Hi, several shops and a property manager have asked us for a sidewalk delivery robot, and I want us to build one. It takes groceries and parcels along the pavement to people's doors, driving itself while somebody watches over the mobile network. We build to order, one or two at a time for each customer, about 50 a year. The customer's own staff look after them with hand tools, so batteries and electronics have to be easy to reach.

It carries 60 kg, and a 400 x 300 mm crate, 250 mm high, has to go in. I need 6 km/h, 4 hours out on a charge, ramps of 8 degrees and kerb edges of 40 mm, all of it loaded. It should turn round in one sweep on a path 2.2 m wide. Pavement rules cap it at 1,200 mm long, 700 mm wide, 1,200 mm high and 6 km/h, and the width counts with the wheels pointing any way. Keep it under 130 kg empty, or two people won't get it up a van ramp. The depots already have 24 V chargers with three-pole XLR plugs, up to 6 A.

It lives outdoors and works in the rain. People will kick it (say 200 N, low down) and put a 5 kg bag on the roof. The goods stay locked up until the customer is there, and our staff must still get them out when the battery is dead. Staff must also be able to push a dead robot away, but passers-by mustn't be able to free it. Anyone can stop it in an emergency, and one fault must not defeat that. It has to see people, walls and drop-offs ahead and beside it.

---

I start with the weight. I allow 118 kg for the robot; with 60 kg of goods that makes 178 kg, or 1,746 N, and about 437 N on each of four wheels. For potholes and drops I take three times that on one corner, 1,310 N. On an 8 degree ramp the slope pulls with 1,746 x sin 8° = 243 N, and rolling adds perhaps 35 N. Standing across that ramp is harmless: even with the centre of mass 500 mm up, it shifts by 70 mm, and the wheels stand 257 mm out.

**Turning on a 2.2 m path**

Steering settles the layout. Skid steering needs no linkage, but at 0.7 friction the tyres resist a turn with about 1,746 x 0.7 x 0.28 m = 342 N m. Over the 515 mm track that is 664 N a side, or 43 N m at each of four driven wheels, far more than the ramp asks. Castors in front lose on width: a 260 mm wheel with 50 mm of trail sweeps a 360 mm circle, and two of them side by side need 720 mm.

So the front wheels steer. With 45 degrees of inner lock and a 560 mm wheelbase the turn would need about 2.6 m. I need much more lock. One servo turns a plate with two pins, and two crossed tie rods run from it to the knuckles. 43 degrees at the plate gives 82 degrees at the inner wheel and 48 at the outer. Both wheels then point round a centre about 290 mm from the robot's middle, in line with the rear axle. The farthest point is the outer front sensor pod, at √(535² + 713²) + 55 = 946 mm, so the sweep is 1.89 m.

A single front wheel climbing a 40 mm edge is pushed back with 437 x 1.04 = 455 N. That acts 52.5 mm from the kingpin. Through the linkage it asks about 33 N m of the servo with the wheels straight, and about 83 at the inner wheel's full lock. The servo gives 70 N m rated and 140 peak. I estimate up to 115 N m when a wheel hits an edge at full speed; that has to be tested. The servo has no brake and holds the wheels only while powered.

**Torque at the rear wheels**

The ramp takes 278 N, which is 18 N m at each of two driven wheels. A gearless hub motor has to fit the 98 mm bore of a 4 inch rim. With a rotor of 85 x 50 mm and 10 kPa of shear in the air gap it gives about 6 N m. So each rear wheel gets a 300 W motor beside the axle and two spur stages, 17:96 and 17:76, together 25.2:1. 0.924 N m x 25.2, less 4%, makes 22.4 N m, and 3,100 rpm gives 6 km/h. The gears are hobbed and case-hardened 16MnCr5, in a case milled from 6061, since 50 robots a year don't repay a casting die.

The case bolts to a trailing arm of 8 mm S355. The wheel's middle overhangs the outer 6004 bearing by 53.5 mm, so the 1,310 N case bends the 20 mm axle with 70 N m, about 90 MPa. In front, the stub axle is 15 mm thick and loaded 27.5 mm out: about 110 MPa in 42CrMo4.

Each drive motor has a spring-applied brake of 3 N m. That is 76 N m at the wheel, so one alone has torque enough for the ramp's 32 N m, though with the nose downhill its tyre may slip. A wet ramp test with one brake freed must show whether each drive motor needs a second one, for which room must be found; beside the front hubs there is none.

In front, two equal wishbones carry each upright, with a coil spring on the upper one. The wheel moves 8 mm down and 18 up, ended by hard polyurethane buffers, because the tie rod and the arch leave little more room. There are no dampers in front. The rear has dampers, with 8 mm down and 19 up.

**Supply and stopping**

A round takes about 220 W on average, so 4 hours need 880 Wh. In lead, used to half its charge, that is about 50 kg of battery and puts the robot past 150 kg. Two 12.8 V, 60 Ah lithium iron phosphate batteries weigh 14.4 kg and hold 1,536 Wh. They lie low between the axles. The XLR socket sits behind a flap in the front skirt, on a 10 A fuse, and a diode keeps its contacts dead.

Two stop buttons on the tail have two contacts each. One set cuts the contactor's coil, the other the controller's enable loop; either stops the drives and drops the brakes.

**Base, hold and skins**

The base is welded from 30 mm square S235 tube and laser-cut plate. Pivot holes are drilled or reamed after welding, so that distortion doesn't reach them. Above it stands a 3 mm aluminium deck with a screwed frame of slotted 30 mm profile, which lets me change a hold or a sensor for one customer without a new weldment.

The hold is a rotation-moulded HDPE liner, opened on the router. Its mouth is 331 x 276 mm and it is about 455 mm deep, so the crate goes in narrow end first, over a sill of some 50 mm. The door covers that mouth. A motor-driven bolt locks it, and a key in the tail draws the bolt through a cable when there is no power.

For the skins, injection tools make no sense at this volume. Large plain outer shells are vacuum-formed in ASA, with 3 mm walls. Panels with lugs, pockets and arches are printed in PA12 and painted. Steel stays back the front, side and rear skirts. If an upward kick of 200 N on a side skirt's face goes into one flank stay alone, 200 x 110.7 mm over its 24 x 6 mm section gives 154 MPa. At 5 mm it would be 221, just below the 235 MPa yield.

Against rain, a 25 mm upstand on the deck presses foam against the panels behind the waist seam. A fan draws air in through a filter under the deck and out through another.

A lidar on the roof sees far. Two planar scanners in the front corner pods look through slots about 308 mm up. Cameras face forward, sideways and back, and infrared rangers under the eave watch the ground for drop-offs.

No cable runs outside. Motor leads are tied to a bar above the controller, with slack for the arms' travel. One trunk rises through a grommet in the deck to the electronics.

**Building it and getting back in**

The order is chassis, batteries and controller, steering, corners with their drives, deck and upper frame, electronics, lower panels, latch and left side panel, tail, hold and door, roof, nose, wheels. The nose is the last of the skins because it comes off first: four security screws from below free both pod hoods and the nose, which slides forward off four pegs and opens the electronics bay. A hatch in the hold's floor reaches main switch, fuses and battery clamp. With a lower flank off, an unclamped battery is lifted over the tray's lip and slides out sideways.

**Against the brief**

- Size: met in length and height; the width is not shown yet. It is 927 mm long, 929 high and 600 wide with the wheels straight. On the way to full lock the front tyres spread to about 694 mm, only 6 mm inside the rule, and the tyres' tolerance and the play in the pivots still have to be added.
- Mass: open. The 118 kg is my allowance, 12 kg under the limit; the parts' masses have to be added up and the first robot weighed.
- Payload and crate: met. 60 kg across the middle of the 3 mm floor hatch, 230 mm wide over rails 280 mm apart, gives 589 x 280 / 4 / 345 mm³ = 120 MPa, against 193 at yield. The crate's 300 x 250 mm end passes the mouth.
- Speed, ramp and 4 hours: met, at 6 km/h, 18 of 22.4 N m, and 57% of the charge if a round takes the 220 W that I estimate.
- U-turn: met, in 1.89 m.
- 40 mm edge: not met square on from a standstill, else to be tested. The gear cases clear the ground by 58 mm. One front wheel at a time needs 30 N m at each rear wheel, well under the 65 peak. Both at once need 910 N from rear tyres that carry 873 N, so they slip; square on, it needs a run-up. It must be programmed, which isn't done yet, to meet edges 15 degrees aslant, so that one wheel leads by 515 x tan 15° = 138 mm and is up first. That still takes a grip of 455 / 873 = 0.52, to be tested in the wet.
- Kick: to be tested, on stays and printed skirts. If one side stay takes it all, a kick that slants down and in, low on the skirt, would load a 5 mm stay with 249 MPa, about 6% over yield. At 6 mm it is 249 x 25/36 = 173 MPa, and 173 x 242/206 = 203 if the kick lands on the skirt's rear end, 36 mm behind stays that are 206 mm apart.
- Bag on the roof: to be tested. I expect about 3 mm of give between the props.
- Rain: to be tested.
- Charger: met for plug and current, 6 A on the 10 A fuse; its charging voltage must suit lithium iron phosphate, so I have to ask you for it.
- Locked goods and access without power: to be tested. The bolt reaches through the 2 mm striker and 6 mm beyond, and its 10 mm of travel clears it; the key's pull through the bent cable, and the door's hold against prying, need trying out.
- Pushing a dead robot: not met yet; to be tested. Levers free the brakes behind a keyed door, but if the front wheels have stopped at an angle, the push must turn them back against the servo's 250:1 gear. Rolling drag turns each wheel with only 9 N x 52.5 mm = 0.5 N m, one against the other, and the kingpins have no trail, so even freed wheels wouldn't straighten. The servo's motor needs a hand crank, reached only with a key, to set them straight; how it grips the motor and where it is reached have to be worked out.
- Emergency stop: not met yet, though it has two channels. Both buttons are on the tail, so someone in front has to walk round. A third must go on the nose, wired into both channels; its place among lamps and cameras, and two cable ways that part when the nose comes off, have to be worked out. The model that follows has neither this button nor the servo's crank nor rangers for the rear; they, and the tests I name, hold up its release.
- Seeing ahead and beside: to be tested. Behind, the roof hides nearby ground from the lidar, and reversing relies on one camera. More infrared rangers must watch it there; their number and the reversing speed have to be worked out.
- Watching over the mobile network: to be tested. A 4G/5G router and a roof antenna are in the model; what the robot does when the link drops has to be worked out.
- Service with hand tools: met. Four screws open the electronics bay, four the floor hatch and two a lower flank, and a battery weighs 7.2 kg.

design.py (build123d, millimetres) builds the pieces and their assembly, and ends with product, the parts list, where each made piece names the folder of its shop programs. Part 1 of 5:

FILE: design.py
"""Four-wheeled sidewalk delivery robot on a sprung electric base. The nose is toward -y, +x is the robot's left."""
import contextlib
import functools
import math

from build123d import *


SIDES = (-1, 1)  # right, left
X, Y, Z = Vector(1, 0, 0), Vector(0, 1, 0), Vector(0, 0, 1)
CUT, KEEP = Mode.SUBTRACT, Mode.INTERSECT

# Wheels; sizes along the axle count outward from the wheel's middle
TYRE_R, TYRE_W, HALF_TRACK = 130, 66, 257.5
FRONT, REAR = -270, 290
TREAD_BLOCKS = 40
RIM_SEAT_R, RIM_HALF, RIM_FLANGE_R, RIM_T, RIM_BEND = 51, 22, 64, 2, 3  # 4 inch split rim
BEAD_R, BEAD_HALF = 50.5, 23.5  # the tyre's foot is stretched on the seat and squeezed 3 mm between the flanges
HUB_D, HUB_IN, HUB_OUT, HUB_FLANGE_D, HUB_FLANGE_T = 44, -26, 11, 88, 8
WHEEL_BOLT_R, CLIP_HOLE = 33, 10
COVER_R, COVER_Z = 82, 31

# Chassis
TUBE, TUBE_WALL, TUBE_R = 30, 2, 3
DECK_Z, DECK_T = 367, 3
RAIL_X, RAIL_LOW = 140, DECK_Z - TUBE
CROSS_Y, CROSS_Z, CROSS_L = 103, 105, 460
TAIL_TUBE_Y, TAIL_TUBE_L = 355, 420
SPINE_X = 45
PLATE_T = 4
BULKHEAD_Y = (FRONT - 80, FRONT + 20)  # outer faces
RAIL_L = TAIL_TUBE_Y - TUBE / 2 - BULKHEAD_Y[0]
STRUT_L = RAIL_LOW - CROSS_Z - TUBE / 2
SPINE_L = -CROSS_Y + TUBE / 2 - BULKHEAD_Y[1]
DECK_BOLT_Y = (-228, 200, 310)
GATE_X = 72  # half of the opening between the bulkheads' legs
STAY_W, STAY_T, STAY_D, FLANK_STAY_Z, NOSE_STAY_X, NOSE_STAY_Z, TAIL_STAY_X = 24, 6, -26, 230, 87, 200, 115  # back the skirts against knocks
HOOP_D, HOOP_WALL, HOOP_X, HOOP_Z, HOOP_L, HOOP_R = 16, 2, 86, 106, 138, 32

# Front suspension and steering
PIN_D, BUSH_D, BUSH_FLANGE, END_PLAY, SLEEVE_D = 12, 16, 2, 0.3, 22  # each pivot of a wishbone, knuckle or arm is a stainless pin in two flanged bushes
PIN_PLAY, PIVOT_HOLE = 0.04, 8.2  # on the chassis and the uprights the pin is a tube, which an M8 bolt clamps between two plates
KINGPIN_X, PIVOT_X, WISHBONE_L, WISHBONE_T = 205, 88, 84, 6
WISHBONE_Z = (126, 236)
INNER_GAP, OUTER_GAP, KING_GAP = 92, 30, 60  # room for each sleeve with its bushes
UPRIGHT_T, KING_TUBE_D = 10, 24
CLEVIS_W, CHEEK_T, BRIDGE_T, BRIDGE_OFF, WELD_LAND = 20, 5, 8, 13, 4  # a bridge past each outer sleeve carries the pivot's second cheek
KNUCKLE_T, KNUCKLE_Z, KNUCKLE_WEB, KNUCKLE_W, KNUCKLE_R = 10, 108, 15, 36, 14
KNUCKLE_H, STUB_NECK_D, STUB_HEAD_D = KING_GAP + 2 * KNUCKLE_T + 12, 16, 22
LOCK_STOP = 85  # the steering arm's heel meets the upright
STEER_ARM, STEER_PIN, STEER_RANGE = (-5, -45), (47, -66), 43  # crossed rods: 82 degrees inner lock, 48 outer
STEER_PLATE_Z, STEER_PLATE_T, SHELF_Z, SERVO_W, SERVO_H, SERVO_BOLT_R = 165, 10, 250, 110, 58, 42  # the servo is sized for one tyre on a kerb
STEER_BEARING_Z, STEER_KEY_Z, STEER_HOUSING_D, STEER_SPIGOT_D, STEER_COLLAR_D = (202, 237), 274, 52, 16, 24
STEER_END_D, STEER_FLANGE_D, STEER_FLANGE_T = 18, 104, 14
BALL_W, BALL_SPACER, ROD_END_L, ROD_END_THREAD = 12, {-1: 10, 1: 5}, 36, 16  # ISO 12240-4 M8
SPRING_X, SPRING_Y, SPIGOT_D, SPIGOT_H, SEAT_T, SEAT_L = 140, FRONT - 33, 28, 5, 3, 64
RAIL_HOLES = [y - BULKHEAD_Y[0] for y in (SPRING_Y, *DECK_BOLT_Y)]
BUFFER_D, DROOP_H, DROOP_X, DROOP_Y, DROOP_Z, DROOP_T = 20, 15, 134, FRONT, 212.5, 6
BUMP_H, BUMP_SQUEEZE = 20, 5  # the buffers are hard, and stop a wheel while its tie rod and arch still have room; the travel counts the bump buffer's squeeze
FRONT_SPRING = dict(wire=6.5, outer=42, active_coils=5.5, free_length=101, fitted_length=RAIL_LOW - SEAT_T - WISHBONE_Z[1] - WISHBONE_T / 2)

# Rear suspension, as (y, z)
ARM_PIVOT, ARM_X, ARM_T, ARM_LUG_X = (135, 105), 212, 8, (128, 228)
DAMPER_X, DAMPER_FOOT, DAMPER_TOP, EYE_GAP, DAMPER_LUG_T = 187, (402, 105), (TAIL_TUBE_Y, 318), 20, 5  # the preload ring swings clear of the arm
DAMPER_L, DAMPER_OUT, DAMPER_IN, PISTON_Z, SPRING_FOOT, SPRING_HEAD = math.dist(DAMPER_FOOT, DAMPER_TOP), 14, 32, 100, 28, 24
PISTON_T, BUMP_RUBBER_L, REBOUND_RUBBER_L = 8, 20, 6  # both ends of the stroke are rubber; the piston has room beyond them
BUMP_RUBBER_Z = DAMPER_L - SPRING_HEAD - 6 - BUMP_RUBBER_L
REAR_SPRING = dict(wire=4.5, outer=40, active_coils=10, free_length=182, fitted_length=round(DAMPER_L - SPRING_FOOT - SPRING_HEAD, 2))

# Rear drives: z runs outward from the trailing arm's inner face, x from the axle to the motor
DRIVE_TILT = 70
PINION_TEETH, FIRST_TEETH, FINAL_TEETH, FIRST_MODULE, FINAL_MODULE, BACKLASH = 17, 96, 76, 1, 1.5, 0.08
LAY = FINAL_MODULE * (PINION_TEETH + FINAL_TEETH) / 2
MOTOR = LAY + FIRST_MODULE * (PINION_TEETH + FIRST_TEETH) / 2
CASE_SPLIT, CASE_BACK, ROOM_OUT, ROOM_IN, CASE_BOSS_D = -30, -66, -14, -48, 50
CASE_BOLTS = [(-30, -64), (40, -64), (40, 64), (-30, 64)]
CASE_SCREWS = [(-66.5, 0), (78, -58), (78, 58)]
CASE_DOWELS = [(-47, 47), (145, -20)]
CASE_OUTLINE = [(0, 0, 72), *[(*p, 9) for p in CASE_BOLTS[:2]], (MOTOR, 0, 50), *[(*p, 9) for p in CASE_BOLTS[2:]]]
CASE_ROOM = [(0, 0, 61), (LAY, 0, 52), (MOTOR, 0, 14), (LAY, 0, 52)]
MOTOR_BOLT_R, MOTOR_PILOT_D, MOTOR_FLANGE_T, MOTOR_D, MOTOR_L, MOTOR_SHAFT_D = 43, 50, 6, 76, 130, 8
MOTOR_GLAND_X, MOTOR_GLANDS = 46, (-54, -74)
FINAL_Z, FINAL_HUB_Z, LAY_PINION_Z, FIRST_Z, PINION_Z, PINION_PIN_Z = (-32, -16), -44, (-34, -15), (-47, -34), (-48, -33), -53
BRAKE_LEVER_L, BRAKE_LEVER_Z, BRAKE_THROW, HAND_HOLE, HAND_HOLE_Z = 140, (-126, -122), 20, (130, 80), 228  # lifted, the levers let the robot be pushed
BRAKE_GRIP, BRAKE_BAR_PLAY = (40, 14), 3
BRAKE_DOOR_Y, BRAKE_DOOR_T, BRAKE_FRAME_T, BRAKE_HINGE_X, BRAKE_HINGE_OUT, BRAKE_HINGE_H, BRAKE_LOCK_X = 420, 4, 8, -78, 5, 60, 48  # a locked door shuts the hand hole
BRAKE_HINGE, QUARTER_TURN = (BRAKE_HINGE_X, BRAKE_DOOR_Y + BRAKE_HINGE_OUT), 90
CAM_T, CAM_Z = 2, -BRAKE_DOOR_T - BRAKE_FRAME_T - 0.3
TIGHT, BUSH_TIGHT = 0.011, 0.03  # m5 shafts and N7 housings of bearings and gears; bushes are sold r7
SLIP, SEAT_LEAD = 0.01, 0.5  # the cover's H7 seats slide over their bearings
AXLE_D, AXLE_END_D, HUB_Z = 20, 17, HALF_TRACK + HUB_IN - ARM_X
SEAL_D, SEAL_SEAT, SEAL_W, SEAL_BACK_D, DOWEL_IN, DOWEL_OUT = 28, 40, 7, 34, 8, 16
KEYS = {"Gear key": (6, 25, AXLE_D, -30), "Hub key": (5, 32, AXLE_END_D, 38), "Layshaft key": (5, 10, 14, -40.5), "Steering key": (6, 36, STEER_END_D, STEER_KEY_Z - STEER_PLATE_Z)}  # DIN 6885: width, length, shaft, middle
BEARINGS = {6001: (12, 28, 8), 6004: (20, 42, 12), 6202: (15, 35, 11)}

# Supply
BATTERY, BATTERY_X, BATTERY_Z, TERMINAL = (197, 165, 170), 103.5, 98, (72, 58)
CLAMP_Y, CLAMP_T, CLAMP_BOLT, PAD_T = -22, 4, 46, 3
CLAMP_Z = BATTERY_Z + BATTERY[2] + PAD_T
SWITCHGEAR_X, SWITCHGEAR_HOLES = 48, [(0, -47), (0, 47)]
CONTROLLER_Z, CONTROLLER_HOLES, CONTROLLER_PLATE_T = 190, [(x, y) for x in (-98, 98) for y in (-35, 35)], 4
CABLE_BAR_Z, CABLE_BAR_H, CABLE_BAR_T, CABLE_BAR_OUT, CABLE_BAR_SLOTS = 300, 16, 3, 21, (-108, -85, -62, -36, -12, 1, 25, 38, 62, 85)
FOOT_T = 3  # mounting flange of every boxed unit

# Body in plan: four corner arcs joined by shallow arcs. d is the distance outside this outline; a heading is the way a place faces, 0 forward and 90 left
MID, CORNER_X, CORNER_Y, CORNER_R, END_BOW, SIDE_BOW = -15, 158, 326, 100, 6, 3
WALL, GAP, SEAT_WALL = 3, 2, 9
SKIRT_LOW, SKIRT_TOP, WAIST, WALL_TOP, BAND_TOP, ROOF_TOP, EAVE = 154, 230, 388, 781, 807, 852, 29
SKIRT = [(-15, SKIRT_LOW), (0, 172, 45), (0, SKIRT_TOP)]  # profiles: d, z, radius
FLANK = [(0, SKIRT_TOP), (0, 295, 4), (-10, 304, 4), (-10, 318, 8), (0, 334, 12), (0, WAIST - GAP / 2)]
BAND = [(-50, WALL_TOP + 1), (0, WALL_TOP + 1, 8), (EAVE - 0.5, 796, 8), (EAVE, BAND_TOP)]  # edge radii
CAP = [(EAVE, BAND_TOP + 0.5), (EAVE - 1.5, 846.5, 11), (-32, ROOF_TOP, 60), (-50, ROOF_TOP)]
NOSE_SEAM_X, FLANK_SEAM_Y, DOOR_HALF, TAIL_LOW, REAR_SKIRT_X = 171, -135, 251, 286, 150
NOSE_END, TAIL_START = MID - DOOR_HALF - GAP, MID + DOOR_HALF + 3
TAIL_LEAN = [(370, 0), (585, 10), (800, 40)]  # z, how far the tail has come forward
FRONT_ARCH, REAR_ARCH_R, ARCH_LIP, TYRE_SWEEP = [(FRONT, 138, 147), (-235, 128, 152)], 155, 17, 151
FACE_LIGHT, FACE_LIGHT_Z = (242, 67), 451
LEDGE_STRIP_Y, LEDGE_STRIP_Z, SEAM_W = -188, (298, 327), 1
CAMERA_Z, WIDE_WINDOW, TALL_WINDOW, TALL_X, TALL_LENS_Z = 610, (49, 30), (49, 61), 71, 598
SIDE_WINDOW, SIDE_WINDOW_Y, MARKER_D, MARKER_Y = (60, 34), -329, 72, -336
FLAP, FLAP_Z, FLAP_PIVOT, FLAP_RANGE, POCKET_Y = (62, 64), 209, (-19, -442), 90, -426
INLET_Y, INLET_D, INLET_H, INLET_GASKET_T = POCKET_Y - 8, 26, 5, 4  # the shut flap squeezes its gasket on the socket's collar by a quarter
INLET_SCREWS, DIODE, DIODE_X = [(0, -18), (0, 18)], (18, 26, 12), 24
KEY_SWITCH = (180, 264)
POD, POD_HEADING, POD_R, POD_SLOT, SLOT_END_X = (245, -423), 45, 55, (300, 317), 174
HOOD = [(0, 380), (3, 385), (15, 395), (32, 405), (50, 411)]  # inset, z
POD_DISH = [(22, 265), (11, 273), (2.5, 280), (0, 284)]
HOOD_SCREW, DISH_SCREW, SHELF_LOW, SCANNER_DROP = (33, 4), (22, 11), 272, 6  # across and back from the pod's middle
TOE_T, PEG_D, PEG_HOLE, PEG_L, PEG_IN = 5, 6, 6.5, 40, 12  # the nose slides off four pegs once the hoods' screws free its two feet
HEAD_LAMP, HEAD_LAMP_HEADING, HEAD_LAMP_Z, LAMP_CORNER = (117, 25), 55, 813, 5
ROOF_COVER_X, ROOF_COVER_Y, ROOF_SLOT = -190, (-335, 29), (827, 833)
LIDAR_Y, LIDAR_Z, LIDAR_D, LIDAR_H, LIDAR_BOLT_R, PEDESTAL_D, LIDAR_HOLE = -347, 857, 103, 72, 40, 106, 114
LIDAR_RING, RING_GROOVE, LIDAR_NECK = (90, 3), (4, 2.3), 2.5  # O-ring under the lidar's foot, which overhangs the pedestal's neck as a drip edge
SONAR_X, SONAR_D, SONAR_L, SONAR_TILT, EAVE_FIT = 162, 20, 14, 20, 12
DRAIN_HEADINGS, DRAIN_AT, DRAIN_D = (45, 65), 6, 5
GROUND_SENSOR = (36, 11, 12)
PILLAR_X, PILLAR_Y = 143, (-229, 42, 266)
EAVE_WINDOW_W, EAVE_FRONT_L, EAVE_SIDE_L, EAVE_SIDE_Y = 14, 60, 104, 128
BAND_OPENING, BAND_OPENING_Y = (508, 704, 70), -32
BAND_BOSSES = [(x, y) for x in (-120, 120) for y in (-410, 350)]
CONSOLE, CONSOLE_Z, CONSOLE_Y, STOP_X, TAIL_LAMP_X = (330, 110), 640, 380, 98, 145
TAIL_PANE, TAIL_BAFFLE = (35, 26), 6  # red over the white LEDs, amber over the amber ones, and a wall between them
ROOF_PROPS, PROP_HOLE = [(x, y) for x in (-95, 95) for y in (-250, -80, 90, 260)], 10
HANGER, SKIRT_FIX, TAB_T = -17, -19, 5  # d of the screws that hold lower panels and skirts

# Upper frame and what it carries
DECK_TOP, FRAME_TOP, PROFILE, SLOT_LIP, CONNECTOR_T = DECK_Z + DECK_T, 800, 30, 2.2, 2
POST_X, POST_Y, BEAM_X, BEAM_Z = 225, (-290, 260), 180, 770
BOSS_Z, FLANK_BOSS_Z, LATCH_Z, BAR_Z = (404, 700), (430, 730), (500, 530), (592, 618)
LINER_X, LINER_Y, LINER_TOP, LINER_WALL, LINER_R = (-231, 236), (-215, 170), 728, 4, 12
MOUTH, MOUTH_AT, PAN_X, SEAL_T = (331, 276), (-22.5, 565), -239, 12  # the shut door squeezes its seal by a third
HATCH, HATCH_Y, HATCH_LAP, GASKET_T = (270, 190), -10, 20, 2  # through liner and deck, over main switch, fuses, terminals and battery clamp
HATCH_SCREWS, HATCH_Z = [(x, y) for x in (-100, 100) for y in (-106, 106)], DECK_TOP + LINER_WALL + GASKET_T
LINER_SCREWS = [(x, y) for x in (-185, 185) for y in (-170, 125)]
DOOR_PIVOT_Y, DOOR_PIVOT_D, DOOR_RANGE, HINGE_H, LATCH_BOLT, STRIKER_Z, BOLT_THROW = 212, -18, 105, 120, (-222, -251), 548, 10
STRIKER_SCREWS, RELEASE, RELEASE_LOCK = [(-24, -5.5), (-24, 5.5)], (-229, -262), (52, -30)
REED, REED_AT, REED_BRACKET_Z, DOOR_MAGNET_X = (6, 32), (-249, -269, 580), 570, -245  # the door counts as locked only with this contact shut and the bolt out
HINGE_ROD_Z = (DECK_TOP - 9, FRAME_TOP + 8)
DOOR_NECK_D = 15  # the upper hinge turns clear of the roof band
GAS_FOOT, GAS_HEAD, GAS_Z, GAS_EYE, GAS_PISTON, CLEVIS_H, ANCHOR_T = (-206, -250), (-238, 55), 762, 10, 30, 25, 16
ANCHOR_Z = GAS_Z - GAS_EYE / 2 - ANCHOR_T / 2
TRAY_Y, TRAY_T, TRAY_HALF, ISOLATOR_Y, ISOLATOR_H = -228, 2, 200, -247, 20
TRAY_Z = (DECK_TOP + ISOLATOR_H, BEAM_Z - PROFILE / 2 - ISOLATOR_H)
UNITS = {"Computer": ((-110, 495), [(x, y) for x in (-60, 60) for y in (-72, 72)]), "Router": ((-110, 660), [(0, -52), (0, 52)]), "Converter": ((95, 450), [(-58, 0), (58, 0)])}
BOARD, BOARD_AT, BOARD_T, STANDOFF_H = (200, 120), (85, 610), 1.6, 10
BOARD_HOLES = [(x, y) for x in (-95, 0, 95) for y in (-55, 55)]
LAMP_BOARD, LAMP_HOLE, FACE_BOARD, FACE_HOLE, FACE_PLUG_X, LAMP_EYE = (76, 18), 33, (200, 24), 95, 78, 20
BAR_X, BAR_Y, BAR_T, BAR_H, CAMERA_HOLE, SIDE_CAMERA_Y = 205, -400, 2, 54, 11, -333
GROMMETS = {"Grommet 40": (40, [(0, 8)]), "Grommet 26": (26, [(-5, 3.5), (5, 3)]), "Grommet 24": (24, [(0, 4)])}  # hole; place and size of each cable's bore
CABLE_HOLES = [(0, -310, "Grommet 40"), (-182, -359, "Grommet 26"), (182, -359, "Grommet 26"), (-23, 195, "Grommet 24")]
FAN, FAN_T, FAN_BORE, AIR_IN, AIR_OUT = 80, 25, 76, (-75, -350), (0, 270)  # air rises past the computer, crosses over the liner and leaves behind it
CUP_D, CUP_H, CUP_EAR_H, CUP_EARS, MAT_D, MAT_T = 90, 26, 25, [(-52, -22), (52, -22)], 84, 6
CUPS = [Pos(*AIR_IN, DECK_Z), Location((*AIR_OUT, DECK_Z), (0, 0, 180))]
FAN_HOLES = [(x, y) for x in (-35.75, 35.75) for y in (-35.75, 35.75)]
FOAM, FOAM_FITTED, FOAM_BITE, WAIST_SEAL_H, EAVE_SEAL_Y = 10, 7.5, 0.4, 25, -130  # strips behind the skin's gaps, which the panels press back by a quarter
SEAM_SEAL, SEAM_SEAL_Z = (15, 4, 6, 376), 583.5
COAMING_D, COAMING_T, HEEL_Y = -WALL - FOAM_FITTED, 2, (DOOR_PIVOT_Y - 36, TAIL_START + 7)  # the upstand behind the waist seal stops where the door's heel swings in
SILL_PLAY, SILL_LAP = 1, 6  # the hinge sill stops short of the coaming's ends, and is bonded behind them
HINGE_END_Y = MID + DOOR_HALF - 8.5  # leaves the door's rear edge free for its seal
IMU_AT, IMU_HOLES = (20, -365), [(-24, 0), (24, 0)]


# ---------------------------------------------------------------- features that many pieces share

def sin(angle):
    return math.sin(math.radians(angle))


def cos(angle):
    return math.cos(math.radians(angle))


def ring_of(radius, count, start=0):
    return [(radius * cos(start + 360 * k / count), radius * sin(start + 360 * k / count)) for k in range(count)]


def place(at, z=Z, x=None):
    """A frame at a point, with its z along a direction."""
    z = Vector(z).normalized()
    return Plane(at, x_dir=x or (X if abs(z.X) < 1e-9 else Z.cross(z)), z_dir=z).location


def block(x0, x1, y0, y1, z0, z1, mode=Mode.ADD):
    with Locations(((x0 + x1) / 2, (y0 + y1) / 2, (z0 + z1) / 2)):
        Box(abs(x1 - x0), abs(y1 - y0), abs(z1 - z0), mode=mode)


def rod(at, way, d, length, mode=Mode.ADD):
    with Locations(place(at, way)):
        Cylinder(d / 2, length, align=(Align.CENTER, Align.CENTER, Align.MIN), mode=mode)


def rounds(points, d, z0, z1, mode=Mode.ADD):
    with Locations(*[(p[0], p[1], (z0 + z1) / 2) for p in points]):
        Cylinder(d / 2, abs(z1 - z0), mode=mode)


def holes(points, d, z0, z1):
    rounds(points, d, z0, z1, CUT)


def prism(sketch, z0, z1, mode=Mode.ADD, plane=Plane.XY):
    extrude(plane.offset(z0) * sketch, z1 - z0, dir=plane.z_dir, mode=mode)


def outline(points):
    """A polygon; a third number rounds that corner."""
    with BuildSketch() as s:
        with BuildLine():
            Polyline(*[p[:2] for p in points], close=True)
        make_face()
        for p in points:
            if len(p) > 2:
                fillet(s.vertices().sort_by_distance((*p[:2], 0))[0], p[2])
    return s.sketch


def both_halves(points):
    return [*points, *[(-p[0], *p[1:]) for p in reversed(points)]]


def belt(circles, grow=0):
    """The outline of a belt laid anticlockwise round circles (x, y, r)."""
    circles = [(x, y, r + grow) for x, y, r in circles]
    pairs = list(zip(circles, circles[1:] + circles[:1]))
    normals = [math.degrees(math.atan2(b[1] - a[1], b[0] - a[0]) - math.acos((a[2] - b[2]) / math.dist(a[:2], b[:2]))) for a, b in pairs]
    on = lambda c, angle: (c[0] + c[2] * cos(angle), c[1] + c[2] * sin(angle))
    with BuildSketch() as s:
        with BuildLine():
            for k, (a, b) in enumerate(pairs):
                ThreePointArc(on(a, normals[k - 1]), on(a, normals[k - 1] + (normals[k] - normals[k - 1]) % 360 / 2), on(a, normals[k]))
                Line(on(a, normals[k]), on(b, normals[k]))
        make_face()
    return s.sketch


def window(size, radius=None, grow=0, at=(0, 0)):
    """A rounded rectangle; without a radius its ends are half round."""
    w, h = size[0] + 2 * grow, size[1] + 2 * grow
    with BuildSketch() as s:
        with Locations(at):
            if radius:
                RectangleRounded(w, h, radius + grow)
            elif w == h:
                Circle(w / 2)
            else:
                SlotOverall(w, h)
    return s.sketch


def turned(profile, mode=Mode.ADD):
    """Revolves (r, z) points about z."""
    revolve(Plane.XZ * outline(profile), Axis.Z, mode=mode)


def lead_in(part, size=0.5):
    """Chamfers the round edges at both ends of a turned piece."""
    ends = part.edges().filter_by(GeomType.CIRCLE).group_by(Axis.Z)
    chamfer(ends[0] + ends[-1], size)


def steps(z, *lengths):
    """Profile of a solid shaft from z on, through (diameter, up to z) steps."""
    profile = [(0, z)]
    for d, end in lengths:
        profile, z = profile + [(d / 2, z), (d / 2, end)], end
    return profile + [(0, z)]


def hexagon(flats):
    return outline(ring_of(flats / 2 / cos(30), 6))


def keyseat(name):
    width, length, shaft, middle = KEYS[name]
    prism(window((length, width)), shaft / 2 - width / 2 - 0.5, shaft / 2, CUT, Plane((0, 0, middle), Z, X))


def keyway_top(name):
    return KEYS[name][2] / 2 + KEYS[name][0] / 2 - 0.2


def keyway(name, z0, z1):
    block(0, keyway_top(name), -KEYS[name][0] / 2, KEYS[name][0] / 2, z0, z1, CUT)


def gear(module, teeth):
    """Involute spur teeth of 20 degrees, one of them on +x."""
    pitch = module * teeth / 2
    base, root, tip = pitch * cos(20), pitch - 1.25 * module, pitch + module
    involute = lambda r: math.degrees(math.tan(math.acos(base / r)) - math.acos(base / r))
    half = lambda r: 90 / teeth - math.degrees(BACKLASH / 2 / pitch) + involute(pitch) - involute(max(r, base))
    on = lambda r, angle: (r * cos(angle), r * sin(angle))
    with BuildSketch() as s:
        with BuildLine():
            edges = []
            for k in range(teeth):
                a, step = 360 * k / teeth, 360 / teeth
                for way in (-1, 1):
                    edges.append(Edge.make_three_point_arc(*[on(r, a + way * half(r)) for r in (max(base, root), pitch, tip)]))
                    if root < base:
                        edges.append(Edge.make_line(on(root, a + way * half(base)), on(base, a + way * half(base))))
                edges.append(Edge.make_three_point_arc(on(tip, a - half(tip)), on(tip, a), on(tip, a + half(tip))))
                edges.append(Edge.make_three_point_arc(on(root, a + half(root)), on(root, a + step / 2), on(root, a + step - half(root))))
            add(edges)
        make_face()
    return s.sketch


def make_ring(bore, outside, length, lead=0):
    """Sleeves, spacers, washers, bearing rings, and springs at their fitted length."""
    with BuildPart() as p:
        turned([(bore / 2, 0), (outside / 2, 0), (outside / 2, length), (bore / 2, length)])
        if lead:
            lead_in(p, lead)
    return p.part


def make_flat(sketch, thickness):
    """Panes, lenses and pads cut from sheet."""
    with BuildPart() as p:
        prism(sketch, 0, thickness)
    return p.part


def handed(side):
    """Turns the left-hand piece that is being built into the right-hand one."""
    if side < 0:
        mirror(about=Plane.YZ, mode=Mode.REPLACE)


# ---------------------------------------------------------------- the skin

END_R, SIDE_R = CORNER_X / sin(END_BOW), CORNER_Y / sin(SIDE_BOW)


def skin_at(heading, d=0):
    """The place of the outline that faces that way."""
    h = min(abs(heading), 180 - abs(heading))
    x, y = CORNER_X, CORNER_Y
    if h < END_BOW:
        x, y = END_R * sin(h), y + END_R * (cos(h) - cos(END_BOW))
    if h > 90 - SIDE_BOW:
        x, y = x + SIDE_R * (sin(h) - cos(SIDE_BOW)), SIDE_R * cos(h)
    return math.copysign(x + (CORNER_R + d) * sin(h), heading), MID - math.copysign(y + (CORNER_R + d) * cos(h), 90 - abs(heading))


def nose_heading(x, d=0):
    return math.degrees(math.asin(x / (END_R + CORNER_R + d)))


def flank_heading(y, d=0):
    return math.degrees(math.acos((MID - y) / (SIDE_R + CORNER_R + d)))


def outward(heading):
    return Vector(sin(heading), -cos(heading), 0)


def on_skin(heading, d, z):
    """A frame on the skin: z outward, y up."""
    return place((*skin_at(heading, d), z), outward(heading), Z.cross(outward(heading)))


def standing(heading, d, z):
    """An upright frame on the skin: -y outward."""
    return Location((*skin_at(heading, d), z), (0, 0, heading))


@functools.cache
def plan(d=0, lean=0):
    """The body's outline; lean brings the tail forward."""
    r, joints = CORNER_R + d, []
    with BuildSketch() as s:
        with BuildLine():
            for end, cy in ((-1, CORNER_Y), (1, CORNER_Y - lean)):
                bow = math.degrees(math.asin(cy / SIDE_R))
                cx = CORNER_X + SIDE_R * (cos(bow) - cos(SIDE_BOW))
                corner = [(cx + r * sin(a), MID + end * (cy + r * cos(a))) for a in (END_BOW, 45, 90 - bow)]
                ThreePointArc(corner[0], (0, MID + end * (cy + r + cx * sin(END_BOW / 2) / cos(END_BOW / 2))), (-corner[0][0], corner[0][1]))
                for side in SIDES:
                    ThreePointArc(*[(side * x, y) for x, y in corner])
                joints.append(corner[2])
            for side in SIDES:
                ThreePointArc(*[(side * x, y) for x, y in (joints[0], skin_at(90, d), joints[1])])
        make_face()
    return s.sketch


def inset(profile, by):
    """A profile moved square to itself into the body."""
    ways = [(Vector(*b[:2]) - Vector(*a[:2])).normalized() for a, b in zip(profile, profile[1:])]
    moved = []
    for point, a, b in zip(profile, ways[:1] + ways, ways + ways[-1:]):
        spot = Vector(*point[:2]) + Z.cross(a + b) * (by / (1 + a.dot(b)))
        if a == b and abs(a.Y) > 0.5:
            spot = Vector(point[0] - by / a.Y, point[1])
        moved.append((spot.X, spot.Y, *[r - math.copysign(by, a.cross(b).Z) for r in point[2:]]))
    return moved


def all_round(section, mode=Mode.ADD):
    """Sweeps a closed (d, z) section round the body."""
    path = plan().faces()[0].outer_wire()
    start, way = path @ 0, path % 0
    out = way.cross(Z) if way.cross(Z).dot(start) > 0 else Z.cross(way)
    blend = lambda e: Edge.make_spline([e @ 0, e @ 0.5, e @ 1], [e % 0, e % 1])
    face = Face(Wire([blend(e) if e.geom_type == GeomType.CIRCLE else e for e in outline(section).edges()]))
    sweep(Plane(start, out, out.cross(Z)) * face, path, binormal=None, is_frenet=True, mode=mode)


def wall_of(profile, start=0, thickness=WALL):
    return inset(profile, start) + inset(profile, start + thickness)[::-1]


@functools.cache
def trunk(d):
    with BuildPart() as p:
        prism(plan(d), 0, 900)
    return p.part


@functools.cache
def leaning_trunk(d):
    with BuildPart() as p:
        loft([Plane.XY.offset(z) * plan(d, lean) for z, lean in TAIL_LEAN])
    return p.part


def pod_frame(side, z=0):
    return Location((side * POD[0], POD[1], z), (0, 0, side * POD_HEADING))


def pod_points(side, spot):
    return [tuple((pod_frame(side) * Pos(way * spot[0], spot[1])).position)[:2] for way in (-1, 1)]


def pod_plan(inward, side=1):
    return pod_frame(side) * belt([(0, 0, POD_R), (0, 140, 93)], -inward)


def mirrored(points):
    return [(side * x, y) for side in SIDES for x, y in points]


NOSE_HANGERS = [nose_heading(x) for x in (-120, 120)]
CORNER_HANGERS = [flank_heading(y) for y in (-325, -170)]
FLANK_PEGS = [flank_heading(y) for y in (-100, 150)]
TAIL_HANGERS = [side * h for side in SIDES for h in (flank_heading(295), 180 - nose_heading(100))]
HANGERS = NOSE_HANGERS + [side * h for side in SIDES for h in CORNER_HANGERS] + TAIL_HANGERS
NOSE_TABS, CORNER_TABS, FLANK_TABS = [nose_heading(x) for x in (-80, 80)], [16, 34], [flank_heading(y) for y in (-55, 55)]
NOSE_STAYS, FLANK_STAYS = [nose_heading(side * NOSE_STAY_X, STAY_D) for side in SIDES], [flank_heading(y, STAY_D) for y in (-CROSS_Y, CROSS_Y)]
NOSE_STAY_Y, FLANK_STAY_X = round(skin_at(NOSE_STAYS[0], STAY_D)[1], 1), round(skin_at(flank_heading(MID + CROSS_Y), STAY_D)[0], 1)
PILLARS = [side * h for side in SIDES for h in (nose_heading(PILLAR_X), *map(flank_heading, PILLAR_Y), 180 - nose_heading(PILLAR_X))]
SONARS = [side * nose_heading(SONAR_X, EAVE_FIT) for side in SIDES]
EAVE_WINDOWS = [(0, EAVE_FRONT_L), *[(side * flank_heading(EAVE_SIDE_Y), EAVE_SIDE_L) for side in SIDES]]
POSTS = [(side * POST_X, y) for y in POST_Y for side in SIDES]
DOOR_HEADING = -flank_heading(DOOR_PIVOT_Y, DOOR_PIVOT_D)
DOOR_PIVOT = skin_at(DOOR_HEADING, DOOR_PIVOT_D)
GAS_SHUT, GAS_OPEN = (((Vector(GAS_HEAD) - DOOR_PIVOT).rotate(Axis.Z, -angle) + DOOR_PIVOT - GAS_FOOT).length for angle in (0, DOOR_RANGE))
HEAD_LAMPS = [on_skin(side * HEAD_LAMP_HEADING, EAVE, HEAD_LAMP_Z) for side in SIDES]
HEAD_LAMP_BACK, HEAD_LAMP_FOOT, LENS_R, MASK_T = -30, (48, -41), CORNER_R + EAVE - 0.8, 2
LENS_ANGLE = 2 * math.degrees(math.asin((HEAD_LAMP[0] / 2 - 0.5) / LENS_R))
FACE = on_skin(0, 0, FACE_LIGHT_Z)
BROW = on_skin(0, 0, CAMERA_Z)
MARKER = place((*skin_at(flank_heading(MARKER_Y)), FACE_LIGHT_Z), outward(84))
SIDE_EYE = place((*skin_at(flank_heading(SIDE_WINDOW_Y)), CAMERA_Z), outward(86))
BACK = place((0, CONSOLE_Y, CONSOLE_Z), Y, -X)
BRAKE_LOCK_AT = place((BRAKE_LOCK_X, BRAKE_DOOR_Y + BRAKE_DOOR_T, HAND_HOLE_Z), Y)
REED_BRACKET_AT = Pos(-POST_X, POST_Y[0] + PROFILE / 2, REED_BRACKET_Z)
FACE_BACK, MARKER_BACK, PANE_T, PANE_SEAT, REAR_CAMERA, SPEAKER_DROP = -28, -19, 2, -8, (22, -43), -28


def on_both_flanks(frame):
    """The right-hand copy is the left-hand one turned over."""
    return [Pos(0, 0, frame.position.Z) * Rot(0, 180, 0) * Pos(0, 0, -frame.position.Z) * frame, frame]


def front_windows():
    return [window(FACE_LIGHT, at=(0, FACE_LIGHT_Z)), window(WIDE_WINDOW, at=(0, CAMERA_Z)), window(TALL_WINDOW, 14, at=(TALL_X, CAMERA_Z))]


def sonar_reliefs():  # the nose's upper edge passes under the sonars here
    return [window((36, 36), at=(side * SONAR_X, WALL_TOP + 14)) for side in SIDES]


def side_windows():
    return [window(SIDE_WINDOW, at=(SIDE_WINDOW_Y, CAMERA_Z)), window((MARKER_D, MARKER_D), at=(MARKER_Y, FACE_LIGHT_Z))]


def make_upper_nose():
    with BuildPart() as p:
        prism(plan(), WAIST + GAP / 2, WALL_TOP)
        add(trunk(-WALL), mode=CUT)
        block(-300, 300, -500, NOSE_END, 0, 900, KEEP)
        for opening in front_windows() + sonar_reliefs():
            prism(opening, 430, 460, CUT, Plane.XZ)
        for opening in side_windows():
            prism(opening, -300, 300, CUT, Plane.YZ)
    return p.part


def make_upper_tail():
    with BuildPart() as p:
        add(leaning_trunk(0))
        block(-300, 300, TAIL_START, 500, WAIST + GAP / 2, WALL_TOP, KEEP)
        add(leaning_trunk(-WALL), mode=CUT)
        prism(window(CONSOLE, 20, at=(0, CONSOLE_Z)), -450, -350, CUT, Plane.XZ)
    return p.part


def make_side_panel():
    """The door's outer skin, and the fixed panel on the left."""
    with BuildPart() as p:
        prism(plan(), WAIST + GAP / 2, WALL_TOP - 1)
        add(trunk(-WALL), mode=CUT)
        block(-300, 0, MID - DOOR_HALF, MID + DOOR_HALF, 0, 900, KEEP)
    return p.part


def door_pan(grow):
    """The raised pan of the door's inner skin."""
    with BuildPart() as p:
        loft([Plane.YZ.offset(x) * window((400, 330), 24, grow - (x + 262) * 0.15, (-24, 571)) for x in (-266, PAN_X - 2 + grow)])
        fillet(p.edges().group_by(Axis.X)[-1], 6 + grow)
    return p.part


def make_door_inner_skin():
    with BuildPart() as p:
        block(-280, -230, -236, 187, DECK_TOP + WAIST_SEAL_H + 0.5, 745)
        add(trunk(-WALL - 2), mode=CUT)
        add(door_pan(2))
        add(trunk(-WALL), mode=KEEP)
        add(door_pan(0), mode=CUT)
    return p.part


def lug(heading, d, z0, z1, hole):
    """A screw lug on the inside of a lower panel."""
    frame = Plane(standing(heading, d, 0))
    prism(outline([(-6, d + 2), (6, d + 2), (6, 6, 5), (-6, 6, 5)]), z0, z1, plane=frame)
    holes([skin_at(heading, d)], hole, z0, z1)


def panel_lugs(hangers, tabs):
    for heading in hangers:
        lug(heading, HANGER, DECK_Z - 12, DECK_Z, 3.1)
    for heading in tabs:
        lug(heading, SKIRT_FIX, SKIRT_TOP, SKIRT_TOP + TAB_T, 4.5)


def stay_lugs(headings, z):
    """Two ribbed lugs, screwed from below to the chassis's stays."""
    for heading, way in zip(headings, (1, -1)):
        frame = standing(heading, 0, 0)
        prism(outline([(-6 * way, 2), (18 * way, 2), (18 * way, 7 - STAY_D), (-6 * way, 7 - STAY_D, 5)]), z - TAB_T, z, plane=Plane(frame))
        prism(outline([(2, SKIRT_TOP), (8, SKIRT_TOP), (30, z), (30, z - TAB_T), (7, 175), (3.5, 175), (2, 190)]), 14 * way, 18 * way, plane=Plane(frame * Plane.YZ.location))
        holes([skin_at(heading, STAY_D)], 6.6, z - TAB_T, z)


def skirt_lugs(tabs):
    for heading in tabs:
        lug(heading, SKIRT_FIX, SKIRT_TOP - 12, SKIRT_TOP, 3.1)


def arches(grow=0):
    return [belt(FRONT_ARCH, grow), window((2 * REAR_ARCH_R, 2 * REAR_ARCH_R), None, grow, (REAR, TYRE_R))]


@functools.cache
def arch_lips():
    with BuildPart() as p:
        for arch in arches(WALL):
            prism(arch, 200, 300, plane=Plane.YZ)
        add(trunk(-1), mode=KEEP)
        add(trunk(-ARCH_LIP), mode=CUT)
        block(0, 300, FRONT + 10, 300, 190, 300, KEEP)  # none where the steered tyre rises
    return p.part


def flank_wall(profile, x0, y0, y1):
    """A length of the left flank or skirt, with the wheel arches cut."""
    all_round(wall_of(profile))
    add(arch_lips())
    block(x0, 300, y0, y1, profile[0][1], profile[-1][1], KEEP)
    for arch in arches():
        prism(arch, 195, 300, CUT, Plane.YZ)


@functools.cache
def ledge_seam():
    """The seam round the strip that lies in the flank's recess."""
    size, at = (500, LEDGE_STRIP_Z[1] - LEDGE_STRIP_Z[0]), (LEDGE_STRIP_Y + 250, sum(LEDGE_STRIP_Z) / 2)
    with BuildPart() as p:
        prism(window(size, 9, 0, at), 240, 280, plane=Plane.YZ)
        prism(window(size, 9, -SEAM_W, at), 240, 280, CUT, Plane.YZ)
        all_round(wall_of(FLANK, -1, 1 + SEAM_W), KEEP)
    return p.part


def flap_window(grow):
    return window(FLAP, 9, grow, (0, FLAP_Z))


def make_lower_nose():
    with BuildPart() as p:
        prism(plan(), SKIRT_TOP, WAIST - GAP / 2)
        add(trunk(-WALL), mode=CUT)
        block(0.5 - NOSE_SEAM_X, NOSE_SEAM_X - 0.5, -500, 0, 0, 900, KEEP)
        prism(flap_window(1), 430, 460, CUT, Plane.XZ)
        panel_lugs(NOSE_HANGERS, NOSE_TABS)
    return p.part


def make_corner_panel(side):
    with BuildPart() as p:
        prism(pod_frame(1) * window((58, 30), 7, at=(0, 19)), SHELF_LOW, SHELF_LOW + 12)  # shelf for the pod's tray
        add(trunk(-2), mode=CUT)
        holes(pod_points(1, DISH_SCREW), 3.1, SHELF_LOW, SHELF_LOW + 12)
        flank_wall(FLANK, NOSE_SEAM_X + 0.5, -500, FLANK_SEAM_Y - 0.3)
        add(ledge_seam(), mode=CUT)
        tyre_sweep()
        prism(pod_plan(9), SHELF_LOW + 12, 400, CUT)
        block(0, POD[0], -500, -400, SHELF_LOW + 12, 400, CUT)
        panel_lugs(CORNER_HANGERS, CORNER_TABS)
        handed(side)
    return p.part


def make_lower_flank(side):
    with BuildPart() as p:
        flank_wall(FLANK, 0, FLANK_SEAM_Y + 0.3, TAIL_START - 1)
        add(ledge_seam(), mode=CUT)
        panel_lugs(FLANK_PEGS, FLANK_TABS)
        rounds([skin_at(h, HANGER) for h in FLANK_PEGS], 6, DECK_Z - 12, DECK_TOP + 1)
        if side < 0:
            prism(window((19.4, 19.4)), -6, 2, CUT, Plane(on_skin(flank_heading(KEY_SWITCH[0]), 0, KEY_SWITCH[1])))
        handed(side)
    return p.part


def make_lower_tail():
    with BuildPart() as p:
        all_round(wall_of(FLANK))
        block(-300, 300, TAIL_START, 500, TAIL_LOW, 400, KEEP)
    return p.part


def make_front_skirt():
    with BuildPart() as p:
        prism(flap_window(4), -POCKET_Y - SEAT_WALL, 460, plane=Plane.XZ)  # pocket of the charge socket
        add(trunk(-WALL - 0.3), mode=KEEP)
        all_round(wall_of(SKIRT))
        block(0.5 - NOSE_SEAM_X, NOSE_SEAM_X - 0.5, -500, 0, 0, 900, KEEP)
        with BuildPart(mode=Mode.PRIVATE) as tongues:  # back the corner skirts
            all_round(wall_of(SKIRT, WALL + 0.5, 4))
            block(-NOSE_SEAM_X - 12, NOSE_SEAM_X + 12, -500, 0, 176, 200, KEEP)
            block(20 - NOSE_SEAM_X, NOSE_SEAM_X - 20, -500, 0, 0, 900, CUT)
            for side in SIDES:
                prism(window((16, 4), 1), 184, 200, plane=Plane(standing(side * nose_heading(NOSE_SEAM_X - 10), -4, 0)))
        add(tongues.part)
        for front, z in ((-443, FLAP_Z - 42), (-445.5, FLAP_Z + 33)):  # bosses of the flap's pin
            block(FLAP_PIVOT[0] - 7, FLAP_PIVOT[0] + 7, front, -435, z, z + 9)
        prism(flap_window(1), -POCKET_Y, 460, CUT, Plane.XZ)
        block(20, 33, POCKET_Y, FLAP_PIVOT[1], FLAP_Z - 6, FLAP_Z + 6)
        rod((26, FLAP_PIVOT[1], FLAP_Z), Y, 6.2, 3, CUT)
        block(FLAP_PIVOT[0], 14, POCKET_Y, INLET_Y, FLAP_Z - 24, FLAP_Z + 24)  # the socket's seat, which the open flap's heel meets
        rod((0, INLET_Y, FLAP_Z), Y, 22.4, 2 * SEAT_WALL, CUT)
        for _, z in INLET_SCREWS:
            rod((0, INLET_Y, FLAP_Z + z), Y, 2.3, SEAT_WALL, CUT)
            rod((DIODE_X, POCKET_Y, FLAP_Z + z), Y, 2.3, SEAT_WALL, CUT)
        holes([FLAP_PIVOT], 3.1, FLAP_Z - 40, FLAP_Z + 45)
        skirt_lugs(NOSE_TABS)
        stay_lugs(NOSE_STAYS, NOSE_STAY_Z)
    return p.part


def make_flap():
    with BuildPart() as p:
        prism(flap_window(0), -FLAP_PIVOT[1], 4.5 - FLAP_PIVOT[1], plane=Plane.XZ)
        rounds([FLAP_PIVOT], 8, FLAP_Z - 32.7, FLAP_Z + 32.7)
        prism(window((4, 24), 1.5, at=(19, FLAP_Z - 3)), 2.5 - FLAP_PIVOT[1], 460, CUT, Plane.XZ)  # nail groove
        rod((26, FLAP_PIVOT[1], FLAP_Z), -Y, 6.2, 3, CUT)  # magnet
        holes([FLAP_PIVOT], 3.4, FLAP_Z - 40, FLAP_Z + 40)
    return p.part


def make_flap_gasket():
    return make_ring(INLET_D - 8, INLET_D, INLET_GASKET_T)


def tyre_sweep():
    """The steered tyre passes here, up to full bump."""
    with Locations((KINGPIN_X - 2, FRONT, TYRE_R + 18)):
        Sphere(TYRE_SWEEP, mode=CUT)


def make_corner_skirt(side):
    with BuildPart() as p:
        flank_wall(SKIRT, NOSE_SEAM_X + 0.5, -500, FRONT)
        tyre_sweep()
        skirt_lugs(CORNER_TABS)
        handed(side)
    return p.part


def make_side_skirt(side):
    with BuildPart() as p:
        flank_wall(SKIRT, 0, FRONT, REAR)
        skirt_lugs(FLANK_TABS)
        stay_lugs(FLANK_STAYS, FLANK_STAY_Z)
        handed(side)
    return p.part


def make_rear_skirt():
    with BuildPart() as p:
        all_round(wall_of([*SKIRT[:2], (0, TAIL_LOW - 0.5)]))
        all_round([(-2, TAIL_LOW - 12), (-2, TAIL_LOW - 1), (-WALL, TAIL_LOW - 1), (-WALL, TAIL_LOW + 7), (-6, TAIL_LOW + 7), (-6, TAIL_LOW - 12)])
        block(-REAR_SKIRT_X, REAR_SKIRT_X, 0, 500, 0, 400, KEEP)
        prism(window((HAND_HOLE[0] + 50, HAND_HOLE[1] + 20), 12, at=(0, HAND_HOLE_Z)), -BRAKE_DOOR_Y, BRAKE_FRAME_T - BRAKE_DOOR_Y, plane=Plane.XZ)
        prism(window(HAND_HOLE, 20, at=(0, HAND_HOLE_Z)), -450, -380, CUT, Plane.XZ)  # to the brake levers
        for z in (-BRAKE_HINGE_H / 2 - 12.3, BRAKE_HINGE_H / 2 + 0.3):  # eyes of the door's pin
            prism(window((10, 16), 4, at=(BRAKE_HINGE_X, BRAKE_HINGE[1] - 3)), HAND_HOLE_Z + z, HAND_HOLE_Z + z + 12)
        holes([BRAKE_HINGE], 3.1, HAND_HOLE_Z - 40, HAND_HOLE_Z + 45)
    return p.part


def make_brake_door():
    """Its two ribs follow the swing of the trailing arms and bar the levers, also against a hand from below; it shuts only with both brakes on."""
    x, y = BRAKE_HINGE
    tip = Vector(REAR - MOTOR * cos(DRIVE_TILT), TYRE_R + MOTOR * sin(DRIVE_TILT)) + Vector(BRAKE_LEVER_L - BRAKE_GRIP[1] / 2, 0).rotate(Axis.Z, -BRAKE_THROW / 2)
    reach, lever = round((tip - ARM_PIVOT).length + BRAKE_GRIP[1] / 2 + BRAKE_BAR_PLAY), ARM_X + CASE_BACK + sum(BRAKE_LEVER_Z) / 2
    low, high = HAND_HOLE_Z - BRAKE_HINGE_H / 2, HAND_HOLE_Z + BRAKE_HINGE_H / 2
    with BuildPart() as p:
        for side in SIDES:
            block(side * lever - 7, side * lever + 7, BRAKE_DOOR_Y - 53, BRAKE_DOOR_Y, HAND_HOLE_Z - 16, HAND_HOLE_Z + HAND_HOLE[1] / 2 - 1.5)
        rod((-50, *ARM_PIVOT), X, 2 * reach, 100, CUT)
        prism(window(HAND_HOLE, 20, 5, (0, HAND_HOLE_Z)), -BRAKE_DOOR_Y - BRAKE_DOOR_T, -BRAKE_DOOR_Y, plane=Plane.XZ)
        block(x, x + 24, BRAKE_DOOR_Y + 1, y + 2, low, high)
        rounds([BRAKE_HINGE], 2 * BRAKE_HINGE_OUT - 1, low, high)
        block(x - BRAKE_HINGE_OUT, x, y + 1, y + 9, low, high)  # open, this heel lies on the skirt
        holes([BRAKE_HINGE], 3.4, low, high)
        prism(window((19.4, 19.4)) & window((20, 16.4), 1), -BRAKE_DOOR_T, 0, CUT, Plane(BRAKE_LOCK_AT))  # cam lock, 19 x 16 across flats
    return p.part


def make_tail_block():
    with BuildPart() as p:
        block(-10, 10, HANGER + WALL + 0.05, 6, -20, 0)
        holes([(0, 0)], 3.1, -20, 0)
    return p.part


def pod_slot():
    prism(window((300, POD_SLOT[1] - POD_SLOT[0]), 6, at=(SLOT_END_X + 150, sum(POD_SLOT) / 2)), 200, 520, CUT, Plane.XZ)


def pod_form(rows, wall, end):
    """The pod's dome or dish, and its upright wall as far as z = end."""
    up = 1 if rows[0][1] > end else -1
    rim = min(rows)[1]
    with BuildPart() as p:
        loft([Plane.XY.offset(z - up * wall * min(k / 18, 1)) * pod_plan(k + wall * (1 - k / 60)) for k, z in rows])
        prism(pod_plan(wall), min(rim, end), max(rim, end))
    return p.part

def hood_seats(side):
    """The hood's inner boss stands on the nose's foot, its outer one on the deck."""
    return [(side * x, y, DECK_TOP + lift) for (x, y), lift in zip(pod_points(1, HOOD_SCREW), (TOE_T, 0))]


def make_nose_foot(side):
    """Bonded to the nose under the pod's hood."""
    x, y, top = hood_seats(1)[0]
    with BuildPart() as p:
        prism(outline([(y + 8, DECK_TOP), (y + 40, DECK_TOP), (y + 40, WAIST + 12), (y + 15, WAIST + 12), (y + 8, WAIST)]), x - 8, x + 8, plane=Plane.YZ)
        block(x + 8, x + 22, y + 20, y + 55, WAIST - 4, WAIST + 12)
        prism(outline([(x - 8, y - 8, 7), (x + 8, y - 8, 7), (x + 8, y + 8), (x - 8, y + 8)]), DECK_TOP, top)
        add(trunk(0), mode=CUT)
        holes([(x, y)], 5.5, DECK_TOP, top)
        handed(side)
    return p.part


def make_pod_hood(side):
    with BuildPart() as p:
        with BuildPart(mode=Mode.PRIVATE) as hollow:
            add(pod_form(HOOD, WALL, POD_SLOT[0]))
            for at in hood_seats(1):
                holes([at], 13, at[2], HOOD[-1][1])  # screw bosses
        add(pod_form(HOOD, 0, sum(POD_SLOT) / 2 + 0.5))
        add(hollow.part, mode=CUT)
        add(trunk(1), mode=CUT)
        prism(plan(GAP), WAIST - GAP / 2, 420, CUT)  # the waist's gap runs on over the hood
        pod_slot()
        holes(hood_seats(1), 6, DECK_TOP, DECK_TOP + 15)
        handed(side)
    return p.part


def make_pod_tray(side):
    with BuildPart() as p:
        add(pod_form(POD_DISH, 0, sum(POD_SLOT) / 2 - 0.5))
        add(pod_form(POD_DISH, WALL, POD_SLOT[1]), mode=CUT)
        add(trunk(0.5), mode=CUT)
        pod_slot()
        rounds(pod_points(1, DISH_SCREW), 14, POD_DISH[0][1] + 1, SHELF_LOW)
        holes(pod_points(1, DISH_SCREW), 9, 250, SHELF_LOW - WALL)
        holes(pod_points(1, DISH_SCREW), 4.5, 250, SHELF_LOW)
        holes([POD], 5, 250, SHELF_LOW)  # drain
        holes(hood_seats(1), 11, 250, SHELF_LOW + 8)  # ways to the hood's screws
        handed(side)
    return p.part


def head_lamp_notches():
    for frame in HEAD_LAMPS:
        prism(window(HEAD_LAMP, LAMP_CORNER), -22, 5, CUT, Plane(frame))


def band_openings():
    """Sensor windows, sonar seats, drains and the ways to the cap's screws."""
    return [*[standing(h, EAVE_FIT + 2, 0) * window((length, EAVE_WINDOW_W), 5) for h, length in EAVE_WINDOWS],
            *[window((SONAR_D + 0.2, SONAR_D + 0.2), at=skin_at(h, EAVE_FIT)) for h in SONARS],
            *[window((9, 9), at=skin_at(h, EAVE_FIT)) for h in PILLARS],
            *[window((DRAIN_D, DRAIN_D), at=skin_at(side * h, DRAIN_AT)) for side in SIDES for h in DRAIN_HEADINGS],
            window(BAND_OPENING[:2], BAND_OPENING[2], at=(0, BAND_OPENING_Y))]


def make_roof_band():
    with BuildPart() as p:
        all_round(wall_of(BAND))
        prism(plan(-45), BAND[0][1], BAND[0][1] + WALL)
        for opening in band_openings():
            prism(opening, WALL_TOP, FRAME_TOP, CUT)
        head_lamp_notches()
    return p.part


def roof_cover_plan(grow=0):
    return window((200, ROOF_COVER_Y[1] - ROOF_COVER_Y[0]), 12, grow, (ROOF_COVER_X - 100, sum(ROOF_COVER_Y) / 2))


@functools.cache
def roof_shell(start=0):
    with BuildPart() as p:
        all_round(wall_of(CAP, start))
        prism(plan(-45), ROOF_TOP - start - WALL, ROOF_TOP - start)
    return p.part


def make_roof_cap():
    with BuildPart() as p:
        add(roof_shell())
        holes([(0, LIDAR_Y)], LIDAR_HOLE, 840, 860)
        prism(roof_cover_plan(), ROOF_SLOT[0], 860, CUT)
        head_lamp_notches()
    return p.part


def make_roof_cover():
    """Closes the cap over the antenna, and leaves the long recess in the roof's side."""
    with BuildPart() as p:
        with BuildPart(mode=Mode.PRIVATE) as flange:  # bonded under the cap
            add(roof_shell(WALL))
            prism(roof_cover_plan(6), ROOF_SLOT[0] - 8, 860, KEEP)
            prism(roof_cover_plan(-8), ROOF_SLOT[1] + 4, 860, CUT)
        add(roof_shell())
        prism(roof_cover_plan(-1), ROOF_SLOT[1], 860, KEEP)
        add(flange.part)
    return p.part


def make_roof_pillar():
    (d0, z0, _), (d1, z1, _) = inset(CAP, WALL)[1:3]
    height = lambda y: z0 + (z1 - z0) * (EAVE_FIT - y - d0) / (d1 - d0) - FRAME_TOP - DECK_T
    with BuildPart() as p:
        prism(outline([(-5, 0), (10, 0), (10, height(10)), (-5, height(-5))]), -5, 5, plane=Plane.YZ)
        holes([(0, 0)], 3.1, 0, 14)
    return p.part


def lamp_seat(frame=Location(), hole=LAMP_HOLE, depth=SEAT_WALL):
    """The opening for a lamp board's parts, and its two screw holes."""
    prism(window((2 * hole - 9, 15), 3), 0, depth, CUT, Plane(frame))
    for x in (-hole, hole):
        prism(window((2.3, 2.3), at=(x, 0)), 0, SEAT_WALL, CUT, Plane(frame))


def make_head_lamp_lens():
    with BuildPart() as p:
        with BuildSketch(Plane.XZ.rotated((0, 0, -LENS_ANGLE / 2))):
            with Locations((LENS_R - WALL / 2, 0)):
                Rectangle(WALL, HEAD_LAMP[1] - 1)
        revolve(axis=Axis.Z, revolution_arc=LENS_ANGLE)
        fillet(p.edges().filter_by(lambda e: abs(e.length - WALL) < 0.01), LAMP_CORNER)
    return p.part


def make_head_lamp_housing():
    with BuildPart() as p:
        prism(window(HEAD_LAMP, LAMP_CORNER), HEAD_LAMP_BACK, 0)
        rod((0, -20, -CORNER_R - EAVE), Y, 2 * (LENS_R - WALL), 40, KEEP)
        prism(window(HEAD_LAMP, LAMP_CORNER, -3), HEAD_LAMP_BACK + SEAT_WALL, 0, CUT)
        lamp_seat(Pos(0, 0, HEAD_LAMP_BACK))
        floor = FRAME_TOP + DECK_T - HEAD_LAMP_Z
        for x in (-HEAD_LAMP_FOOT[0], HEAD_LAMP_FOOT[0]):
            block(x - 6, x + 6, floor, floor + 12, HEAD_LAMP_FOOT[1] - 6, HEAD_LAMP_BACK)
            rod((x, floor, HEAD_LAMP_FOOT[1]), Y, 3.1, 12, CUT)
    return p.part


def make_lamp_mask():
    """Lies on the head lamp's board. Its eyes are so shallow that the LEDs show from straight ahead."""
    with BuildPart() as p:
        prism(window(HEAD_LAMP, LAMP_CORNER, -3.3), 0, MASK_T)
        block(-48, 48, -20, 20, 0, MASK_T, KEEP)
        block(-LAMP_EYE, LAMP_EYE, -5.5, 5.5, 0, 0.9, CUT)  # over the resistors
        for side in SIDES:
            block(side * 4, side * 5.2, -9, 9, MASK_T, MASK_T + 2)
            with Locations((side * LAMP_EYE, 0, MASK_T / 2)):
                Cone(7, 8, MASK_T, mode=CUT)
        holes(mirrored([(LAMP_HOLE, 0)]), 3.4, 0, MASK_T)
    return p.part


def make_sonar_collar():
    return make_ring(SONAR_D - 3.7, SONAR_D, SONAR_L)


def make_lidar_collar():
    """Blends the roof into the lidar's foot. Its spigot is bonded in the cap's hole."""
    r, spigot, high = PEDESTAL_D / 2 + 0.5, LIDAR_HOLE / 2 - 0.2, LIDAR_Z - LIDAR_NECK - ROOF_TOP
    with BuildPart() as p:
        turned([(r, -WALL), (spigot, -WALL), (spigot, 0), (r + 7, 0), (r + 7, 1), (r + 3.5, 1, 4), (r + 1, high), (r, high)])
    return p.part


def make_face_diffuser():
    with BuildPart() as p:
        prism(window(FACE_LIGHT, grow=4), -20, 0)
        add(FACE.inverse() * trunk(-WALL), mode=KEEP)
        add(FACE.inverse() * trunk(-WALL - PANE_T), mode=CUT)
    return p.part


def make_light_box():
    with BuildPart() as p:
        prism(window(FACE_LIGHT, grow=4), FACE_BACK, 0)
        add(FACE.inverse() * trunk(-WALL - PANE_T), mode=KEEP)
        prism(window(FACE_LIGHT), FACE_BACK + 2, 0, CUT)
        rounds([(-FACE_HOLE, 0), (FACE_HOLE, 0)], 8, FACE_BACK, FACE_BACK + SEAT_WALL)
        lamp_seat(Pos(0, 0, FACE_BACK), FACE_HOLE)
    return p.part


def make_marker_holder():
    with BuildPart() as p:
        rounds([(0, 0)], MARKER_D + 12, MARKER_BACK, 0)
        add(MARKER.inverse() * trunk(-WALL), mode=KEEP)
        holes([(0, 0)], MARKER_D + 0.5, PANE_SEAT, 0)
        holes([(0, 0)], MARKER_D - 6, MARKER_BACK + SEAT_WALL, 0)
        lamp_seat(Location((0, 0, MARKER_BACK), (0, 0, 90)))
    return p.part


PANES = {"Wide window": (WIDE_WINDOW, None), "Tall window": (TALL_WINDOW, 14), "Side window": (SIDE_WINDOW, None), "Marker lens": ((MARKER_D, MARKER_D), None),
         "Front eave window": ((EAVE_FRONT_L + 8, 20), 4), "Side eave window": ((EAVE_SIDE_L + 8, 20), 4), "Lens port": ((34, 34), None), "Tail lens": (TAIL_PANE, 6), "Turn lens": (TAIL_PANE, 6)}
LENS_HOLES = {"Wide window": ([(0, 0)], 21), "Tall window": ([(0, TALL_LENS_Z - CAMERA_Z)], 28), "Side window": ([(SIDE_CAMERA_Y - SIDE_WINDOW_Y, 0)], 26)}


def make_pane(name):
    with BuildPart() as p:
        prism(window(*PANES[name]), 0, PANE_T)
        if name in LENS_HOLES:
            holes(*LENS_HOLES[name], 0, PANE_T)
    return p.part


def make_band_boss():
    return make_ring(3.1, 20, FRAME_TOP - BAND[0][1] - WALL)


def make_roof_prop():
    """Its peg stands in the roof plate."""
    high = ROOF_TOP - WALL - FRAME_TOP - DECK_T
    with BuildPart() as p:
        turned(steps(-DECK_T, (PROP_HOLE - 0.6, 0), (24, high)))
        holes([(0, 0)], 16, 3, high)
    return p.part


def make_lidar_seal():
    return make_ring(PEDESTAL_D + 1, PEDESTAL_D + 18, 6)
